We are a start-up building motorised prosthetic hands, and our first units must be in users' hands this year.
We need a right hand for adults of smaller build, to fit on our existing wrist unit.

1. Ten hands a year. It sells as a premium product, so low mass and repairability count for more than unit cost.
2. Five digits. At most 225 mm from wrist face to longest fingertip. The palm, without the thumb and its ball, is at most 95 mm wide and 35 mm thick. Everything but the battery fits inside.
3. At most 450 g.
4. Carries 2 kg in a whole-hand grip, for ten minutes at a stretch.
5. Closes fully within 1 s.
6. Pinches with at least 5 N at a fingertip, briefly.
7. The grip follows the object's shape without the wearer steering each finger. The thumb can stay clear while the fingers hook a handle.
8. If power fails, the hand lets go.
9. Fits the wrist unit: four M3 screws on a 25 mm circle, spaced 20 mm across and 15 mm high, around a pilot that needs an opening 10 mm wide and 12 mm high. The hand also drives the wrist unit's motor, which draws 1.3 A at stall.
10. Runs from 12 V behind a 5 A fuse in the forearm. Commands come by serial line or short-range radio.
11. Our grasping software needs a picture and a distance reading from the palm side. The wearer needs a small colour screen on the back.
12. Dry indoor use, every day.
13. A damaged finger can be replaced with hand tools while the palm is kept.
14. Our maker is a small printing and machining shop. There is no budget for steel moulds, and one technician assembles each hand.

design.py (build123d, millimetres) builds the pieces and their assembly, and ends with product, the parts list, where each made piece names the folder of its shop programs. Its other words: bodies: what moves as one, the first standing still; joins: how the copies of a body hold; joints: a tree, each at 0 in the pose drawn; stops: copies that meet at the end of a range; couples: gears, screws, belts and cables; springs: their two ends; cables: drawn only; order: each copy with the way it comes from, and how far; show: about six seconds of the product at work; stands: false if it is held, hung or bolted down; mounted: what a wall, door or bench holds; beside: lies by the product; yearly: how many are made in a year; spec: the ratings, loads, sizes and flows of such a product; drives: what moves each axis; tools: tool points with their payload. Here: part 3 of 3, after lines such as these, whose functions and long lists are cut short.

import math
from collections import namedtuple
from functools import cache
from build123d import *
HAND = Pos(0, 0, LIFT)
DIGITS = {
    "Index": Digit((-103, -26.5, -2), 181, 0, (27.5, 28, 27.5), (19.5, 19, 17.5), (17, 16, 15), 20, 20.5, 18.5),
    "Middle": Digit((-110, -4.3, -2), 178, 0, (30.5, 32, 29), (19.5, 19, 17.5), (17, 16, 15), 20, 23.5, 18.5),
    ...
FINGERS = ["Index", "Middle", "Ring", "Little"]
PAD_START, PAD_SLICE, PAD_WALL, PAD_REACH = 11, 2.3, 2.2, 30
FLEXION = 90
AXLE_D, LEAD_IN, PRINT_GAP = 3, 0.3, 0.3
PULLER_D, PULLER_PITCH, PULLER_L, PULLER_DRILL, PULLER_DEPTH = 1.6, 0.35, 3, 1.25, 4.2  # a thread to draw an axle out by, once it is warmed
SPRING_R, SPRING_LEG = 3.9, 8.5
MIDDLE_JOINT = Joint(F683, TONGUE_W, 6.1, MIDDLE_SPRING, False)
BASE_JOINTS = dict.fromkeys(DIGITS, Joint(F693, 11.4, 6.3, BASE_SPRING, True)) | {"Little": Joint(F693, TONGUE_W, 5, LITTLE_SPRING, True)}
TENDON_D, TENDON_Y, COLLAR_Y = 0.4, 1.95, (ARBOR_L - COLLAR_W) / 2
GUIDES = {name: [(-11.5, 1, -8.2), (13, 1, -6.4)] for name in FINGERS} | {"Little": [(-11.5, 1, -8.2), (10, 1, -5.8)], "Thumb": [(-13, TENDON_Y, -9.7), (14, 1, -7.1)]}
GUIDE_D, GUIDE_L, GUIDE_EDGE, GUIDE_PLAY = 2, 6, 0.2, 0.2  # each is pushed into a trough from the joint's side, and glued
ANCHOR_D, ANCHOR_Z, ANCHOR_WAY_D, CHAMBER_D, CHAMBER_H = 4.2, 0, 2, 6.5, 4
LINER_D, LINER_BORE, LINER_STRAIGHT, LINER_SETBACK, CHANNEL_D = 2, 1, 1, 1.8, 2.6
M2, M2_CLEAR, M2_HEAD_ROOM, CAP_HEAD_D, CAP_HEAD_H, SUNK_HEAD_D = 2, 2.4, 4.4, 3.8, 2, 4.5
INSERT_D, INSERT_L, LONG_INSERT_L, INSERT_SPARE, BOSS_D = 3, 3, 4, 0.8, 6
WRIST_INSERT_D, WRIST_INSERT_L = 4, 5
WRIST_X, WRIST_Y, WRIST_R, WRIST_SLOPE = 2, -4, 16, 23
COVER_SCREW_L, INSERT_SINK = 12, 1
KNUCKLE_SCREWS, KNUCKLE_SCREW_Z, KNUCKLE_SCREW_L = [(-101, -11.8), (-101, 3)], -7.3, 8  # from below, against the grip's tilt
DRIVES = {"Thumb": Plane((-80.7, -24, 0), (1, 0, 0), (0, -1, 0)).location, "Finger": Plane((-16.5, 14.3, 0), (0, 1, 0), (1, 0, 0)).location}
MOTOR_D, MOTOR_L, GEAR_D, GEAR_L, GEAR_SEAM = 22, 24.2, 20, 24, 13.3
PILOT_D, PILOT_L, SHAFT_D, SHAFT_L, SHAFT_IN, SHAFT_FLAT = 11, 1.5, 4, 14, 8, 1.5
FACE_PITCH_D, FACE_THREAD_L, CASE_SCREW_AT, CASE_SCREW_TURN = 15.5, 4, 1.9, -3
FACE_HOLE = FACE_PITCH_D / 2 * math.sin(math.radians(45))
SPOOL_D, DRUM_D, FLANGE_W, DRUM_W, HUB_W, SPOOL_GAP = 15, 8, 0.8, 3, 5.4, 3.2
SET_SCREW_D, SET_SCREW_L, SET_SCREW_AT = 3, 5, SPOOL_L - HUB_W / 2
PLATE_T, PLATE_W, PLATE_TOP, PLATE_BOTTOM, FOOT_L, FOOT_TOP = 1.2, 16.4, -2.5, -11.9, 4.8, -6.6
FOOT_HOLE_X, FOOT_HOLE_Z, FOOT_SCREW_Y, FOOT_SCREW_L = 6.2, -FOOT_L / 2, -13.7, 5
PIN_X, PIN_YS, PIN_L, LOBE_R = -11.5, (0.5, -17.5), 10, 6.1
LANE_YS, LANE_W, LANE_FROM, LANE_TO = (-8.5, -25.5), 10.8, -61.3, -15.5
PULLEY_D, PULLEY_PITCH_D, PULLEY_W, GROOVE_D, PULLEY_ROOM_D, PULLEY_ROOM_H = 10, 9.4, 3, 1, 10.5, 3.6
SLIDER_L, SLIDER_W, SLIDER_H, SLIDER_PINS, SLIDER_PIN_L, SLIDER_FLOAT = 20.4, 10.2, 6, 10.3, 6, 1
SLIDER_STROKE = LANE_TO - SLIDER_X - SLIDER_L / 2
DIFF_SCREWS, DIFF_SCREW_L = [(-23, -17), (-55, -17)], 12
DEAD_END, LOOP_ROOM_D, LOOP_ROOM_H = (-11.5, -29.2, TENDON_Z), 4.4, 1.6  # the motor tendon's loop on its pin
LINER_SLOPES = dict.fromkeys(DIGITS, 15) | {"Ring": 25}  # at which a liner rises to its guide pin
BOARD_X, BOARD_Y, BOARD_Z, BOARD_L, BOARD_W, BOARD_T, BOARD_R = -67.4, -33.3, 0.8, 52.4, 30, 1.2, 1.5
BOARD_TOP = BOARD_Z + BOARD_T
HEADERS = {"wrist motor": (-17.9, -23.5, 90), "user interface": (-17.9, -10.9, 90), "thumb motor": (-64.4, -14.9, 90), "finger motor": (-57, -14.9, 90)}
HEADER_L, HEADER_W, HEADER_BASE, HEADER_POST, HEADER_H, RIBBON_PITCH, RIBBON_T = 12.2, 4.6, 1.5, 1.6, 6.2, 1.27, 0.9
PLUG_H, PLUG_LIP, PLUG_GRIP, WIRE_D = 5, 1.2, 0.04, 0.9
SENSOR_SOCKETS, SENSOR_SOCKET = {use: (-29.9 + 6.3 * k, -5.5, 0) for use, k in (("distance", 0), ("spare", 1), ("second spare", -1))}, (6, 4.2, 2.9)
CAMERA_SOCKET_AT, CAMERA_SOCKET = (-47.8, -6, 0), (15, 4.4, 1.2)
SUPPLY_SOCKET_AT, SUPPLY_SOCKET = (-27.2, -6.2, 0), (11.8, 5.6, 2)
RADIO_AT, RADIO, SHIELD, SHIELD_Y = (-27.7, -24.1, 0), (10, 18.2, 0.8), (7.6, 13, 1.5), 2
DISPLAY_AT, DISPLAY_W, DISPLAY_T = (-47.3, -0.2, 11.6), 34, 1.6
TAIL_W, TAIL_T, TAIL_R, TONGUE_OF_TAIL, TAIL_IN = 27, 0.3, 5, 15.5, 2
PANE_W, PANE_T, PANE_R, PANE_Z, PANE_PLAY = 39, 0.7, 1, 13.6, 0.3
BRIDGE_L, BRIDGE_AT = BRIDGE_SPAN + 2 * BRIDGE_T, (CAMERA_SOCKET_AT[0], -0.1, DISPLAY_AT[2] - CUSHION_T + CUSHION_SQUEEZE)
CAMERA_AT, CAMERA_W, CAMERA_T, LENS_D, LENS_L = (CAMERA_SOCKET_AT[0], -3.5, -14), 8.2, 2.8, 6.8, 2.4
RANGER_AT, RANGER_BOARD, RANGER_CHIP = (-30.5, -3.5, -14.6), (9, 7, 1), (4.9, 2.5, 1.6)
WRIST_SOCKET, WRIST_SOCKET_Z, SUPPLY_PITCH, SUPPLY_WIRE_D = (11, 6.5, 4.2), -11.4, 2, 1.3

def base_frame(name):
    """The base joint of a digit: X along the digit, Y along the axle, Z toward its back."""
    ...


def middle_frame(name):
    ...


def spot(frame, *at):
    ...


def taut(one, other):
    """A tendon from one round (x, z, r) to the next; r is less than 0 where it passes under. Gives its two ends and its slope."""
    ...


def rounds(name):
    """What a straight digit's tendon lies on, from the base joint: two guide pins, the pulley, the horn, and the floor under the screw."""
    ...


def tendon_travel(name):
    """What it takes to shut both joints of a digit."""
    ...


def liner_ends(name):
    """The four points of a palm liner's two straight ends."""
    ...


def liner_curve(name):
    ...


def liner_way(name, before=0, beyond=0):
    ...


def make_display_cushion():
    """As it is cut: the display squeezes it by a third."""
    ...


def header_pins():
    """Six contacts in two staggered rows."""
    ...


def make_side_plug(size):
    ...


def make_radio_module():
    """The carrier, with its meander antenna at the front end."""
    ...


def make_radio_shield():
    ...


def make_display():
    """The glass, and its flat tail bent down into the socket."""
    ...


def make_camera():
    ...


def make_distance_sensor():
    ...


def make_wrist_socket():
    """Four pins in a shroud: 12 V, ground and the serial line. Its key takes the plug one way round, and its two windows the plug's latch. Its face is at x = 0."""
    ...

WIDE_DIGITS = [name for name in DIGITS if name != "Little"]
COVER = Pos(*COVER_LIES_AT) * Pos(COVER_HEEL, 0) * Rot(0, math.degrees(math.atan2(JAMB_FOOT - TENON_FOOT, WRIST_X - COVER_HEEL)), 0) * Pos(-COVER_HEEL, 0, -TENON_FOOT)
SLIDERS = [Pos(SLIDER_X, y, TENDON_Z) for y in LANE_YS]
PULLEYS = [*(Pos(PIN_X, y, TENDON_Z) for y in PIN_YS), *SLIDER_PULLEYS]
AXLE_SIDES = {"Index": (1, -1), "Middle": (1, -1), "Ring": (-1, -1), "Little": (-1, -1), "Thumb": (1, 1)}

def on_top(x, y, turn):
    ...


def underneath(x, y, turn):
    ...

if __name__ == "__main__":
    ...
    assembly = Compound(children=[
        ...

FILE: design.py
        HAND * underneath(*SUPPLY_SOCKET_AT) * make_side_plug(SUPPLY_SOCKET),  # Supply plug-1
        HAND * on_top(*RADIO_AT) * make_radio_module(),  # Radio module-1
        HAND * on_top(*RADIO_AT) * make_radio_shield(),  # Radio shield-1
        HAND * Pos(BRIDGE_AT) * make_display_cushion(),  # Display cushion-1
        HAND * Pos(DISPLAY_AT) * make_display(),  # Display-1
        HAND * Pos(CAMERA_AT) * make_camera(),  # Camera-1
        HAND * Pos(RANGER_AT) * make_distance_sensor(),  # Distance sensor-1
        HAND * Pos(WRIST_X, WRIST_Y, WRIST_SOCKET_Z) * make_wrist_socket(),  # Wrist socket-1
    ])


# ---- The product ----
def at(point):
    """A point of the hand's frame, in the product's."""
    return [round(v, 3) for v in spot(HAND, *point)]


def way(frame, *direction):
    return [round(v, 5) for v in spot(frame, *direction) - frame.position]


def numbered(piece, *numbers):
    return [f"{piece}-{number}" for number in numbers]


def put(copy, direction, travel, **more):
    return {"put": [copy] if isinstance(copy, str) else copy, "from": list(direction), "travel": travel, **more}


ABOVE, BELOW = (0, 0, 1), (0, 0, -1)
Hinge = namedtuple("Hinge", "name frame joint on moves fork tongue axle side spring arbor inner outer")
AXLE_NAMES = {DIGITS[name].axle: axle for name, axle in (("Index", "Finger axle"), ("Little", "Little finger axle"), ("Thumb", "Thumb axle"))}

def hinges(name):
    """The base joint and the middle joint of a digit."""
    n, digit, axle = list(DIGITS).index(name), name.lower(), DIGITS[name].axle
    before = 2 * [d.axle for d in DIGITS.values()][:n].count(axle)
    links = ["Knuckle block-1" if name in ("Middle", "Ring") else "Palm-1", f"{name} proximal link-1", f"{name} outer link-1"]
    bodies = ["palm", f"{digit} proximal", f"{digit} outer"]
    kind, number = ("Base", WIDE_DIGITS.index(name) + 1) if name in WIDE_DIGITS else ("Little base", 1)
    both = [
        ("base", base_frame(name), BASE_JOINTS[name], f"{kind} spring-{number}", f"{kind} arbor-{number}", "Knuckle"),
        ("middle", middle_frame(name), MIDDLE_JOINT, f"Middle spring-{n + 1}", f"Spring arbor-{n + 1}", "Joint"),
    ]
    return [
        Hinge(f"{digit} {which} joint", frame, joint, *bodies[k : k + 2], *links[k : k + 2], f"{AXLE_NAMES[axle]}-{before + k + 1}", AXLE_SIDES[name][k], spring, arbor,
              *(numbered(f"{bearing} {part} ring", 2 * n + 1, 2 * n + 2) for part in ("inner", "outer")))
        for k, (which, frame, joint, spring, arbor, bearing) in enumerate(both)
    ]


HINGES = [hinge for name in DIGITS for hinge in hinges(name)]
SLIDER_NAMES = ["ring and little slider", "index and middle slider"]
Sheave = namedtuple("Sheave", "name frame on holder pin pulley inner outer")
SHEAVES = [
    Sheave(name, frame, on, holder, pin, f"Pulley-{k + 1}", f"Pulley inner ring-{k + 1}", f"Pulley outer ring-{k + 1}")
    for k, (frame, (name, on, holder, pin)) in enumerate(zip(PULLEYS, [
        ("entry pulley", "palm", "Differential housing-1", "Fixed pin-1"),
        ("guide pulley", "palm", "Differential housing-1", "Fixed pin-2"),
        ("first motor pulley", SLIDER_NAMES[0], "Slider-1", "Slider pin-1"),
        ("ring and little pulley", SLIDER_NAMES[0], "Slider-1", "Slider pin-2"),
        ("second motor pulley", SLIDER_NAMES[1], "Slider-2", "Slider pin-3"),
        ("index and middle pulley", SLIDER_NAMES[1], "Slider-2", "Slider pin-4"),
    ]))
]
SPOOL_NAMES = ["thumb spool", "finger spool"]
WINDING_R = (DRUM_D + TENDON_D) / 2
SLIDER_TRAVELS = [(tendon_travel(one) + tendon_travel(other)) / 2 for one, other in (("Ring", "Little"), ("Index", "Middle"))]
THUMB_TURNS = round(math.degrees(tendon_travel("Thumb") / WINDING_R))
FINGER_TURNS = round(math.degrees(2 * sum(SLIDER_TRAVELS) / WINDING_R))  # two falls of tendon to each slider
SOCKETS_ON_TOP = [*numbered("Ribbon header", 1, 2, 3), "Interface header-1", *numbered("Sensor socket", 1, 2, 3), *numbered("Input socket", 1, 2), "Debug socket-1", "Display socket-1", "Radio module-1"]
SOCKETS_BELOW = ["Camera socket-1", "Supply socket-1"]


def bodies():
    found = {"palm": ["Palm-1"]}
    for n, name in enumerate(DIGITS, 1):
        base, middle = hinges(name)
        found[base.moves] = [base.tongue, f"Guide pin-{2 * n}", *base.outer, middle.axle, middle.arbor, middle.spring, *middle.inner]
        found[middle.moves] = [middle.tongue, f"{name} pad-1", f"Insert-{n}", f"Tendon screw-{n}", *middle.outer]
    for n, (spool, slider) in enumerate(zip(SPOOL_NAMES, SLIDER_NAMES), 1):
        found[spool] = [f"Spool-{n}", f"Output shaft-{n}", f"Set screw-{n}"]
        found[slider] = [f"Slider-{n}", *(copy for s in SHEAVES if s.on == slider for copy in (s.pin, s.inner))]
    return found | {s.name: [s.pulley, s.outer] for s in SHEAVES}


def joins():
    pressed = [(s.inner, s.pin) for s in SHEAVES]  # the dowels are m6
    # The knurled brass inserts are melted in; the plugs are only plugged in, and the display's tail is locked in its socket
    pressed += [(f"Insert-{n}", f"{name} outer link-1") for n, name in enumerate(DIGITS, 1)]
    pressed += [(insert, "Differential lid-1") for insert in numbered("Insert", 6, 7)]
    pressed += [(insert, "Palm-1") for insert in (*numbered("Insert", *range(8, 14)), *numbered("Wrist insert", 1, 2))]
    pressed += [(insert, "Back cover-1") for insert in numbered("Wrist insert", 3, 4)]
    pressed += [(insert, "Knuckle block-1") for insert in numbered("Knuckle insert", 1, 2)]
    pressed += [("Ribbon plug-1", "Ribbon header-2"), ("Ribbon plug-2", "Ribbon header-3"), ("Sensor plug-1", "Sensor socket-1"), ("Supply plug-1", "Supply socket-1"), ("Display-1", "Display socket-1")]
    glued = [(copy, "Palm-1") for copy in ("Camera-1", "Distance sensor-1", "Wrist socket-1")]
    glued += [*((f"{name} pad-1", f"{name} outer link-1") for name in DIGITS), *((s.outer, s.pulley) for s in SHEAVES)]
    glued += [pair for n, name in enumerate(DIGITS, 1) for pair in ((f"Guide pin-{2 * n - 1}", "Palm-1"), (f"Guide pin-{2 * n}", f"{name} proximal link-1"))]
    glued += [*(pair for h in HINGES for pair in ((h.axle, h.fork), *((ring, h.tongue) for ring in h.outer))), *((s.pin, s.holder) for s in SHEAVES)]
    glued += [("Pane-1", "Back cover-1"), ("Display seat-1", "Pane-1"), ("Display cushion-1", "Differential lid-1")]  # the foam is self-adhesive on one side
    flared = [("Thumb liner-1", "Palm-1")]
    soldered = [(copy, "Controller board-1") for copy in (*SOCKETS_ON_TOP, *SOCKETS_BELOW)]
    return [[*pair, how] for how, pairs in (("press", pressed), ("glue", glued), ("stake", flared), ("solder", soldered)) for pair in pairs]


def joints():
    spools = [{"name": name, "type": "hinge", "on": "palm", "moves": name, "at": at(frame.position), "axis": way(frame, 0, 0, 1), "range": [0, turns]} for name, frame, turns in zip(SPOOL_NAMES, DRIVES.values(), (THUMB_TURNS, FINGER_TURNS))]
    sliders = [{"name": name, "type": "slide", "on": "palm", "moves": name, "at": at(frame.position), "axis": [1, 0, 0], "range": [-SLIDER_FLOAT, SLIDER_STROKE]} for name, frame in zip(SLIDER_NAMES, SLIDERS)]
    pulleys = [{"name": s.name, "type": "hinge", "on": s.on, "moves": s.name, "at": at(s.frame.position), "axis": [0, 0, 1]} for s in SHEAVES]
    digits = [{"name": h.name, "type": "hinge", "on": h.on, "moves": h.moves, "at": at(h.frame.position), "axis": way(h.frame, 0, 1, 0), "range": [0, FLEXION]} for h in HINGES]
    return [*spools, *sliders, *pulleys, *digits]


def couples():
    pulls = [(name, "finger spool", travel / FINGER_TURNS) for name, travel in zip(SLIDER_NAMES, SLIDER_TRAVELS)]
    pulls += [(h.name, SLIDER_NAMES[k], FLEXION / SLIDER_TRAVELS[k]) for name, k in zip(FINGERS, (1, 1, 0, 0)) for h in hinges(name)]
    pulls += [(h.name, "thumb spool", FLEXION / THUMB_TURNS) for h in hinges("Thumb")]
    return [{"follows": follows, "drive": drive, "ratio": ratio, "cable": True} for follows, drive, ratio in pulls]


def spring_legs(h):
    y, half = h.joint.spring.y, h.joint.spring.coils * h.joint.spring.pitch / 2
    return {"copy": h.spring, "from": [h.on, at(spot(h.frame, -SPRING_LEG, y - half, SPRING_R))], "to": [h.moves, at(spot(h.frame, SPRING_LEG, y + half, SPRING_R))]}


# ---- Tendons and leads ----
def run(body, *points):
    """A cable's way through these points, which lie on one body."""
    points = [Vector(p) for p in points]
    ways = [(after - p).normalized() if before == p else (p - before).normalized() if after == p else ((p - before).normalized() + (after - p).normalized()).normalized() for before, p, after in zip([points[0], *points], points, [*points[1:], points[-1]])]
    return [[body, at(p), [round(v, 4) for v in heading]] for p, heading in zip(points, ways)]


def wrap(body, frame, radius, start, end, z0=0, z1=0):
    """A tendon's turns about a frame's Z, from one angle to another."""
    count, sense = max(round(abs(end - start) / 45), 1), math.copysign(1, end - start)
    turns = [(math.radians(start + (end - start) * k / count), z0 + (z1 - z0) * k / count) for k in range(count + 1)]
    return [[body, at(spot(frame, radius * math.cos(a), radius * math.sin(a), z)), way(frame, -sense * math.sin(a), sense * math.cos(a), 0)] for a, z in turns]


def round_pulley(k, start, end):
    return wrap(SHEAVES[k].on, SHEAVES[k].frame, PULLEY_PITCH_D / 2, start, end)


def digit_tendon(name):
    """From the mouth of the palm's liner to the screw in the outer link."""
    (base, middle), d = hinges(name), DIGITS[name]
    (start, _, _, knuckle), lies_on = liner_ends(name), rounds(name)
    slopes = [LINER_SLOPES[name], *(taut(*pair)[2] for pair in zip(lies_on, lies_on[1:]))]

    def on_round(body, k, *turns):
        (x, z, r), y = lies_on[k], TENDON_Y if k < len(GUIDES[name]) else COLLAR_Y
        places = [base.frame * Pos(x, y, z) * Rot(0, -slope, 0) for slope in turns]
        return [[body, at(spot(place, 0, 0, r)), way(place, 1, 0, 0)] for place in places]

    return [
        *run("palm", start, *(liner_curve(name) @ (k / 12) for k in range(13)), knuckle),
        *on_round("palm", 0, slopes[1]),
        *on_round(base.moves, 1, slopes[1]),
        *on_round(base.moves, 2, slopes[2]),
        *on_round(middle.moves, 3, slopes[3], (slopes[3] + slopes[4]) / 2, slopes[4]),
        *wrap(middle.moves, middle.frame * Pos(d.anchor, 0, ANCHOR_Z + TENDON_D / 2), (M2 + TENDON_D) / 2, 90, -180),
    ]


def backward(points):
    return [[body, point, [-v for v in heading]] for body, point, heading in reversed(points)]


def tendons():
    thumb, finger = DRIVES.values()
    drum, finger_drum = SPOOL_GAP + FLANGE_W, SPOOL_GAP + HUB_W
    return [
        [*wrap("thumb spool", thumb, WINDING_R, 1080, 1035, drum + DRUM_W - 0.3, drum + DRUM_W - 0.3), *wrap("palm", thumb, WINDING_R, 990, 38, drum + DRUM_W - 0.4, drum + DRUM_W - 1.6), *digit_tendon("Thumb")],
        [*wrap("finger spool", finger, WINDING_R, 900, 855, finger_drum + 0.2, finger_drum + 0.2), *wrap("palm", finger, WINDING_R, 810, -95, finger_drum + 0.3, finger_drum + 1.3), *round_pulley(0, 0, -90), *round_pulley(2, 90, 270), *round_pulley(1, 90, -90), *round_pulley(4, 90, 270), *run("palm", (LANE_TO, *DEAD_END[1:]), Vector(DEAD_END) - Vector(LOOP_ROOM_D / 2, 0, 0)), *wrap("palm", Pos(DEAD_END), (AXLE_D + TENDON_D) / 2, 225, 495)],
        [*backward(digit_tendon("Little")), *round_pulley(3, 90, -90), *digit_tendon("Ring")],
        [*backward(digit_tendon("Middle")), *round_pulley(5, 90, -90), *digit_tendon("Index")],
    ]


def lead(start, heading, *between, end, into):
    """A lead inside the palm: it leaves one part and enters another along given directions."""
    points = run("palm", start, *between, end)
    points[0][2], points[-1][2] = list(heading), list(into)
    return points


def ribbons():
    """The six cores of each motor's ribbon: it runs on edge, and is split where its cores turn into the plug."""
    (thumb_x, thumb_y, _), (finger_x, finger_y, _) = (frame.position for frame in DRIVES.values())
    (first_x, first_y, _), (second_x, second_y, _) = HEADERS["thumb motor"], HEADERS["finger motor"]
    cap, plug_z, cores = GEAR_L + MOTOR_L - 2, BOARD_TOP + HEADER_BASE + PLUG_H - 1, []
    for along, _ in header_pins():
        z = along / RIBBON_PITCH * RIBBON_T
        side = math.sqrt((MOTOR_D / 2) ** 2 - z**2)
        cores += [
            lead((thumb_x + side, thumb_y + cap, z), (1, 0, 0), (-66.6, 18.5, z), (-67.3, 8, z + 1.5), (-69.2, -2, z + 4), (-70.2, first_y + along + 4.5, z + 5), end=(first_x - HEADER_W / 2, first_y + along, plug_z), into=(1, 0, 0)),
            lead((finger_x - cap, finger_y - side, z), (0, -1, 0), (-61.9, -0.6, z + 3.4), (-57.5, -4.4, z + 6.6), (-51.2, second_y + along + 4, z + 7), end=(second_x + HEADER_W / 2, second_y + along, plug_z), into=(-1, 0, 0)),
        ]
    return cores


def leads():
    """(thickness, finish, way) of the motors' ribbons, the camera's tail, the distance sensor's lead and the four wires from the wrist."""
    (camera_x, camera_y, camera_z), (ranger_x, ranger_y, ranger_z) = CAMERA_AT, RANGER_AT
    (sensor_x, sensor_y, _), (supply_x, supply_y, _) = SENSOR_SOCKETS["distance"], SUPPLY_SOCKET_AT
    backward_y, service_loop = (0, -1, 0), [(3.6, -9), (2.5, -2), (2.7, 5), (0.8, 7.3), (-1.1, 5), (-1.4, 2)]
    found = [
        *((RIBBON_T, "grey plastic", core) for core in ribbons()),
        (TAIL_T, "#b07020 plastic", lead((camera_x, camera_y + CAMERA_W / 2, camera_z + 2), (0, 1, 0), *((camera_x, y, z) for y, z in service_loop), end=(camera_x, CAMERA_SOCKET_AT[1] + CAMERA_SOCKET[1] / 2, BOARD_Z - CAMERA_SOCKET[2] / 2), into=backward_y)),
        (WIRE_D, "black plastic", lead((ranger_x - 2, ranger_y + 3, ranger_z + RANGER_BOARD[2]), ABOVE, (-33, 1.2, -6), (-32, 1.8, 0.5), end=(sensor_x, sensor_y + SENSOR_SOCKET[1] / 2 + PLUG_LIP, BOARD_TOP + SENSOR_SOCKET[2] / 2), into=backward_y)),
    ]
    for k, colour in enumerate(("red", "black", "yellow", "white")):
        y, x = WRIST_Y + SUPPLY_PITCH * (k - 1.5), supply_x - SUPPLY_PITCH * (k - 1.5)
        between = [(-12, 1.5 * k - 6.9, -11.7), (-19 - 0.7 * k, 1.4 * k - 1.6, -11.4), (x + 0.4, 2.2 + 0.2 * k, -5.5)]
        found += [(SUPPLY_WIRE_D if k < 2 else WIRE_D, f"{colour} plastic", lead((WRIST_X - WRIST_SOCKET[1], y, WRIST_SOCKET_Z), (-1, 0, 0), *between, end=(x, supply_y + SUPPLY_SOCKET[1] / 2 + PLUG_LIP, BOARD_Z - SUPPLY_SOCKET[2] / 2), into=backward_y))]
    return found


# ---- Order of assembly ----
def link_steps(h):
    """The spring, on its arbor, goes into the tongue's slot with its free leg wound down under the lip; then a bearing is glued in from each side.
    While the glue sets, a mandrel through both keeps them in line and square to the link."""
    return [
        {"group": f"{h.name} spring", "steps": [{"put": [h.arbor]}, put(h.spring, way(h.frame, 0, -1, 0), 8)]},
        put(f"@{h.name} spring", way(h.frame, -1, 0, 0), 20),
        *(put([inner, outer], way(h.frame, 0, side, 0), 12) for inner, outer, side in zip(h.inner, h.outer, (1, -1))),
    ]


def pin_up(h, group):
    """The tongue slides into its fork, whose ramp takes the spring's leg off the lip, and the axle is pushed in.
    The glue is put into the far cheek and on the knurl, so that none passes through the bearings."""
    return [put(f"@{group}", way(h.frame, 1, 0, 0), 20), put(h.axle, way(h.frame, 0, h.side, 0), 24)]


def digit_group(name):
    (base, middle), n = hinges(name), list(DIGITS).index(name) + 1
    outer = [
        {"put": [middle.tongue]},
        put(f"Insert-{n}", way(middle.frame, *ABOVE), 15),
        put(f"{name} pad-1", way(middle.frame, *BELOW), 20),
        *link_steps(middle),
    ]
    x, _, z = GUIDES[name][1]
    proximal = [{"put": [base.tongue]}, {"put": [f"Guide pin-{2 * n}"], "path": [way(base.frame, -z - GUIDE_D / 2 - x, 0, 0), way(base.frame, 0, 0, -10)]}, *link_steps(base)]
    return {"group": name.lower(), "steps": [*proximal, {"group": middle.moves, "steps": outer}, *pin_up(middle, middle.moves)]}


def pulley_group(s):
    return {"group": s.name, "steps": [{"put": [s.pulley]}, put([s.inner, s.outer], ABOVE, 6)]}


def differential_group():
    steps = [{"put": ["Differential housing-1"]}, put([*(s.pin for s in SHEAVES[:2]), "Anchor pin-1"], ABOVE, 12)]
    for s in SHEAVES[:2]:
        steps += [pulley_group(s), put(f"@{s.name}", ABOVE, 12)]
    for n, name in enumerate(SLIDER_NAMES, 1):
        pulleys = [step for s, side in zip(SHEAVES[2 * n :], (1, -1)) for step in (pulley_group(s), put(f"@{s.name}", (side, 0, 0), 12), put(s.pin, ABOVE, 10))]
        steps += [{"group": name, "steps": [{"put": [f"Slider-{n}"]}, *pulleys]}, put(f"@{name}", ABOVE, 12)]
    return {"group": "differential", "steps": steps}


def drive_steps(n):
    """The plate's screws and the set screw go in with threadlocker."""
    frame, group = list(DRIVES.values())[n - 1], f"drive {n}"
    along = way(frame, 0, 0, 1)
    steps = [{"put": [f"Gearhead-{n}", f"Motor-{n}", f"Output shaft-{n}"]}, put(f"Motor plate-{n}", along, 20), put(numbered("Pan screw", 2 * n - 1, 2 * n), along, 20), put(f"Spool-{n}", along, 16), put(f"Set screw-{n}", ABOVE, 10)]
    return [{"group": group, "steps": steps}, put(f"@{group}", ABOVE, 35), put(numbered("Foot screw", 2 * n - 1, 2 * n), BELOW, 25)]


def order():
    base = {name: hinges(name)[0] for name in DIGITS}
    knuckles = [{"put": ["Knuckle block-1"]}, put(numbered("Knuckle insert", 1, 2), BELOW, 12), digit_group("Middle"), *pin_up(base["Middle"], "middle"), digit_group("Ring"), *pin_up(base["Ring"], "ring")]
    board = [{"put": ["Controller board-1"]}, put(SOCKETS_BELOW, BELOW, 6), *(put(copy, ABOVE, 10) for copy in SOCKETS_ON_TOP[:-1]), put(["Radio module-1", "Radio shield-1"], ABOVE, 10)]
    return [
        {"put": ["Palm-1"]},
        put(numbered("Insert", *range(8, 14)), ABOVE, 25),
        put(numbered("Wrist insert", 1, 2), (1, 0, 0), 10),
        put("Wrist socket-1", (1, 0, 0), 10),
        put(["Camera-1", "Distance sensor-1"], ABOVE, 25),
        {"put": [f"{name} liner-1" for name in DIGITS], "in_place": "threaded"},
        *(put(f"Guide pin-{2 * n + 1}", way(h.frame, 1, 0, 0), 22) for n, h in enumerate(base.values())),
        {"group": "knuckles", "steps": knuckles},
        put("@knuckles", ABOVE, 30),
        put("Block screw-1", ABOVE, 15),
        put(numbered("Knuckle screw", 1, 2), BELOW, 16),
        *(step for name in ("Index", "Little", "Thumb") for step in (digit_group(name), *pin_up(base[name], name.lower()))),
        differential_group(),
        put("@differential", ABOVE, 25),
        # The tendons are drawn through with a wire loop and reeved now, while the differential is open; each end is set to length as its screw goes in
        *(put(f"Tendon screw-{n}", way(h.frame, *ABOVE), 15) for n, h in enumerate(base.values(), 1)),
        {"group": "lid", "steps": [{"put": ["Differential lid-1"]}, put(numbered("Insert", 6, 7), ABOVE, 8)]},
        put("@lid", ABOVE, 20),
        put(numbered("Differential screw", 1, 2), ABOVE, 18),
        *drive_steps(1),
        {"group": "controller", "steps": board},
        put("@controller", ABOVE, 20),
        put(numbered("Pan screw", 5, 6), ABOVE, 15),
        # The finger drive's place is still free: from there these two plugs and the camera's tail are pushed in
        put(["Supply plug-1", "Sensor plug-1"], (0, 1, 0), 10),
        *drive_steps(2),
        put(numbered("Ribbon plug", 1, 2), ABOVE, 12),
        put("Display cushion-1", ABOVE, 8),
        put("Display-1", ABOVE, 12),
        {"group": "cover", "steps": [{"put": ["Back cover-1"]}, put(numbered("Wrist insert", 3, 4), way(COVER, 1, 0, 0), 10), put("Pane-1", way(COVER, *ABOVE), 8), put("Display seat-1", way(COVER, *BELOW), 30)]},
        put("@cover", ABOVE, 20),
        put(numbered("Cover screw", 1, 2, 3), ABOVE, 20),
    ]


def made(name, material, finish, **more):
    return {name: {"folder": name.lower().replace(" ", "_"), "material": material, "finish": finish, **more}}


def bought(what, material, finish, grams, **more):
    return {"bought": what, "material": material, "finish": finish, "grams": grams, **more}


def liner(length):  # one that has two flares gets the second with a hot cone, after it is threaded in
    return bought(f"PTFE tube {LINER_BORE} x {LINER_D}, cut to {length:.1f} mm and flared", "PTFE", "white plastic", round(0.0052 * length, 2), flexible=True)


def thread(size, pitch, start, end):
    return {"male": False, "d": size, "pitch": pitch, "from": list(start), "to": list(end)}


NYLON = "#e4e4e4 plastic"
GEARMOTOR = "coreless DC gear motor 2224, 12 V 4 W, geared 23:1, with 512-line encoder"
KNUCKLE_BEARING, JOINT_BEARING, PULLEY_BEARING = "flanged ball bearing F693, 3 x 8 x 3", "flanged ball bearing F683, 3 x 7 x 2", "ball bearing 693, open, 3 x 8 x 3"
RADIO_MODULE = "Bluetooth low energy module with UART, 3.3 V"
PIECES = {
    **made("Palm", "PA12", NYLON),
    **made("Knuckle block", "PA12", NYLON),
    **made("Back cover", "PA12", NYLON),
    **{key: piece for name in DIGITS for link in ("proximal", "outer") for key, piece in made(f"{name} {link} link", "PA12", NYLON).items()},
    **{key: piece for name in DIGITS for key, piece in made(f"{name} pad", "silicone", "#c8c8c8 rubber").items()},
    **made("Base spring", "spring steel", "steel"),
    **made("Little base spring", "spring steel", "steel"),
    **made("Middle spring", "spring steel", "steel"),
    **made("Base arbor", "acetal (POM)", "white plastic"),
    **made("Little base arbor", "acetal (POM)", "white plastic"),
    **made("Spring arbor", "acetal (POM)", "white plastic"),
    **made("Spool", "aluminium 6061-T6", "aluminium", threads=[thread(SET_SCREW_D, 0.5, (0, SPOOL_D / 2, SET_SCREW_AT), (0, SHAFT_D / 2, SET_SCREW_AT))]),
    **made("Motor plate", "aluminium 6061-T6", "aluminium", threads=[thread(M2, 0.4, (x, PLATE_BOTTOM, FOOT_HOLE_Z), (x, FOOT_SCREW_Y + FOOT_SCREW_L, FOOT_HOLE_Z)) for x in (FOOT_HOLE_X, -FOOT_HOLE_X)]),
    **{key: piece for length, name in AXLE_NAMES.items() for key, piece in made(name, "stainless steel 303", "stainless steel", threads=[thread(PULLER_D, PULLER_PITCH, (0, 0, length), (0, 0, length - PULLER_L))]).items()},
    **made("Differential housing", "PA12", "#2a2a2a plastic"),
    **made("Differential lid", "PA12", "#2a2a2a plastic"),
    **made("Slider", "PA12", NYLON),
    **made("Pulley", "aluminium 6061-T6", "aluminium"),
    **made("Controller board", "FR4", "green"),
    **made("Display seat", "foam", "black rubber"),
    **made("Display cushion", "foam", "black rubber"),
    **{name: {"bought": f"ISO2338 {AXLE_D}x{length}"} for length, name in ((PIN_L, "Fixed pin"), (SLIDER_PIN_L, "Slider pin"), (SLIDER_PIN_L, "Anchor pin"))},
    "Guide pin": {"bought": f"ISO2338 {GUIDE_D}x{GUIDE_L}"},
    "Knuckle inner ring": bought(KNUCKLE_BEARING, "bearing steel 100Cr6", "steel", 0.2),
    "Knuckle outer ring": bought(KNUCKLE_BEARING, "bearing steel 100Cr6", "steel", 0.52),
    "Joint inner ring": bought(JOINT_BEARING, "bearing steel 100Cr6", "steel", 0.09),
    "Joint outer ring": bought(JOINT_BEARING, "bearing steel 100Cr6", "steel", 0.28),
    "Pulley inner ring": bought(PULLEY_BEARING, "bearing steel 100Cr6", "steel", 0.2),
    "Pulley outer ring": bought(PULLEY_BEARING, "bearing steel 100Cr6", "steel", 0.4),
    **{f"{name} liner": liner(liner_way(name).length) for name in DIGITS},
    "Tendon screw": {"bought": "ISO4762 M2x3"},
    "Block screw": {"bought": "ISO4762 M2x5"},
    "Cover screw": {"bought": f"ISO4762 M2x{COVER_SCREW_L}"},
    "Pan screw": {"bought": "ISO7045 M2x4"},
    "Differential screw": {"bought": f"ISO7045 M2x{DIFF_SCREW_L}"},
    "Foot screw": {"bought": f"ISO10642 M2x{FOOT_SCREW_L}"},
    "Knuckle screw": {"bought": f"ISO10642 M2x{KNUCKLE_SCREW_L}"},
    "Set screw": {"bought": f"ISO4026 M{SET_SCREW_D}x{SET_SCREW_L}"},
    "Insert": {"bought": f"INSERT M2x{INSERT_L}"},
    "Knuckle insert": {"bought": f"INSERT M2x{LONG_INSERT_L}"},
    "Wrist insert": {"bought": f"INSERT M3x{WRIST_INSERT_L}"},
    "Motor": bought(GEARMOTOR, "steel", "#0f3f73 paint", 46),
    "Gearhead": bought(GEARMOTOR, "steel", "nickel", 36, threads=[thread(M2, 0.4, (x, y, 0), (x, y, -FACE_THREAD_L)) for x in (FACE_HOLE, -FACE_HOLE) for y in (FACE_HOLE, -FACE_HOLE)]),
    "Output shaft": bought(GEARMOTOR, "steel", "steel", 2),
    "Ribbon header": bought("ribbon cable header, keyed, coding A, 6 ways at 1.27 mm, 1.5 A a contact", "PA6", "#e8e2d0 plastic", 0.3),
    "Ribbon plug": bought("ribbon cable plug, keyed, coding A, 6 ways at 1.27 mm, 1.5 A a contact", "PA6", "#e8e2d0 plastic", 0.3),
    "Interface header": bought("ribbon cable header, keyed, coding B, 6 ways at 1.27 mm", "PA6", "#e8e2d0 plastic", 0.3),
    "Sensor socket": bought("wire-to-board socket, keyed, side entry, 4 ways at 1 mm", "PA6", "white plastic", 0.1),
    "Sensor plug": bought("wire-to-board plug, keyed, 4 ways at 1 mm", "PA6", "white plastic", 0.05),
    "Input socket": bought("wire-to-board socket, top entry, 3 ways at 1 mm", "PA6", "white plastic", 0.1),
    "Debug socket": bought("wire-to-board socket, top entry, 8 ways at 1 mm", "PA6", "white plastic", 0.2),
    "Display socket": bought("flat cable socket with lock, upright, 30 ways at 0.5 mm", "PA6", "white plastic", 0.3),
    "Camera socket": bought("flat cable socket, push-in, 24 ways at 0.5 mm", "PA6", "white plastic", 0.1),
    "Supply socket": bought("wire-to-board socket, keyed, side entry, 4 ways at 2 mm, 5 A", "PA6", "white plastic", 0.18),
    "Supply plug": bought("wire-to-board plug, keyed, 4 ways at 2 mm, 5 A", "PA6", "white plastic", 0.1),
    "Wrist socket": bought("wire-to-wire socket, shrouded, keyed and latching, 4 ways at 2 mm, 5 A", "PA6", "black plastic", 0.35),
    "Radio module": bought(RADIO_MODULE, "FR4", "#c0281e plastic", 0.4),
    "Radio shield": bought(RADIO_MODULE, "steel", "#303030 paint", 0.4),
    "Display": bought("colour OLED display 1.5 inch, 128 x 128, with flat tail", "glass", "smoked", 4.5),
    "Pane": bought(f"cover glass, chemically strengthened, {PANE_W} x {PANE_W} x {PANE_T}", "glass", "clear", 2.6),
    "Camera": bought("camera module, 1.3 megapixels, with 24-way flat tail, 35 long", "PC", "black plastic", 0.4),
    "Distance sensor": bought("time-of-flight distance sensor on its carrier, I2C, 3.3 V", "FR4", "black plastic", 0.2),
}

product = {
    "name": "Tendon-driven prosthetic hand",
    "yearly": 10,
    "pieces": PIECES,
    "bodies": bodies(),
    "joins": joins(),
    "joints": joints(),
    "stops": [
        *({"joint": h.name, "at": angle, "between": [h.tongue, h.fork]} for h in HINGES for angle in (0, FLEXION)),
        *({"joint": name, "at": end, "between": [f"Slider-{n}", "Differential housing-1"]} for n, name in enumerate(SLIDER_NAMES, 1) for end in (-SLIDER_FLOAT, SLIDER_STROKE)),
    ],
    "couples": couples(),
    "springs": [spring_legs(h) for h in HINGES],
    # At the spool's 4.2 mm the rated torque pulls 29 N on each tendon and the peak 83 N: with the knuckle at 45 degrees, 3 and 9 N at a fingertip. The hand shuts in 0.7 s.
    # The liners' friction (0.1) takes a quarter of that on the way in, and adds a third to what holds. Four knuckles at 45 degrees, less their springs, against the 0.9 N m of 2 kg on the middle pads:
    # they shut with 2.3 N m in the second of the peak, and the rated torque then holds 1.0 N m without friction and 1.4 with it.
    "drives": [{"joint": name, "by": [f"Gearhead-{n}", f"Output shaft-{n}"], "rated": 0.12, "peak": 0.35, "speed": 2040} for n, name in enumerate(SPOOL_NAMES, 1)],
    "tools": [{"on": "Middle pad-1", "at": at(spot(middle_frame("Middle"), PAD_START + 5, 0, -8)), "payload_kg": 2}],
    # Rails: 12 V, 5 A from the forearm's battery and its switch, by the keyed wrist socket, the red and black wire (AWG 22) and a 5 A fuse; three bridges at their peak and the rest draw 4.5 A.
    #   3.3 V, 0.7 A from a step-down converter: processor, radio, inertial sensor, display logic, distance sensor. 5 V, 40 mA: encoders. 2.5 V and 1.8 V: camera.
    #   13 V, 30 mA for the display's glass from a step-up converter, which the processor starts after the display's reset and stops first.
    # Thumb motor, finger motor and the wrist unit's motor, 1.3 A at stall: a DRV8231A bridge each; one six-way ribbon each carries both poles, 5 V and the encoder's two channels.
    #   A bridge trips at 0.77 A and then brakes for 25 us, which leaves the motor (9.3 ohm, 200 uH) its rated 0.47 A in the mean. The processor reads each current, and lifts the limit for a second at most; its watchdog's reset drops it again.
    #   Heat cut-out: from each current and its own thermometer the processor works out the motor's warmth. It warns at 60 C on the case, and from 70 C (fifteen minutes of the rated grip) eases the current to keep it there.
    #   Homing, with the hand empty: a spool winds in slowly until its current rises with the digits shut, and counts back from there.
    # Camera: its flat tail to the socket under the board. Distance sensor: a four-way lead, I2C. Display: its flat tail, SPI. Serial line: the yellow and white wire, through resistors and clamps.
    # There is no brake, fan or stop button: the bridges sleep when their inputs fall, and the grip lets go.
    "cables": [*({"d": TENDON_D, "finish": "#1fa377 plastic", "through": points} for points in tendons()), *({"d": d, "finish": finish, "through": points} for d, finish, points in leads())],
    "order": order(),
    "show": [
        {"move": {"finger spool": 0.55 * FINGER_TURNS, "thumb spool": 0.3 * THUMB_TURNS}, "seconds": 1.2},  # power grasp
        {"move": {"finger spool": 0, "thumb spool": 0}, "seconds": 1},
        {"move": {"finger spool": 0.9 * FINGER_TURNS}, "seconds": 1.2},  # hook grasp
        {"move": {"finger spool": 0}, "seconds": 1.1},
        {"move": {"thumb spool": 0.7 * THUMB_TURNS}, "seconds": 0.8},
        {"move": {"thumb spool": 0}, "seconds": 0.7},
    ],
    "stands": False,
    "mounted": ["Palm-1"],  # the wrist unit carries the palm
    "beside": numbered("Cover screw", 1, 2, 3),
    "spec": {"grams": 377, "volts": 12},
}
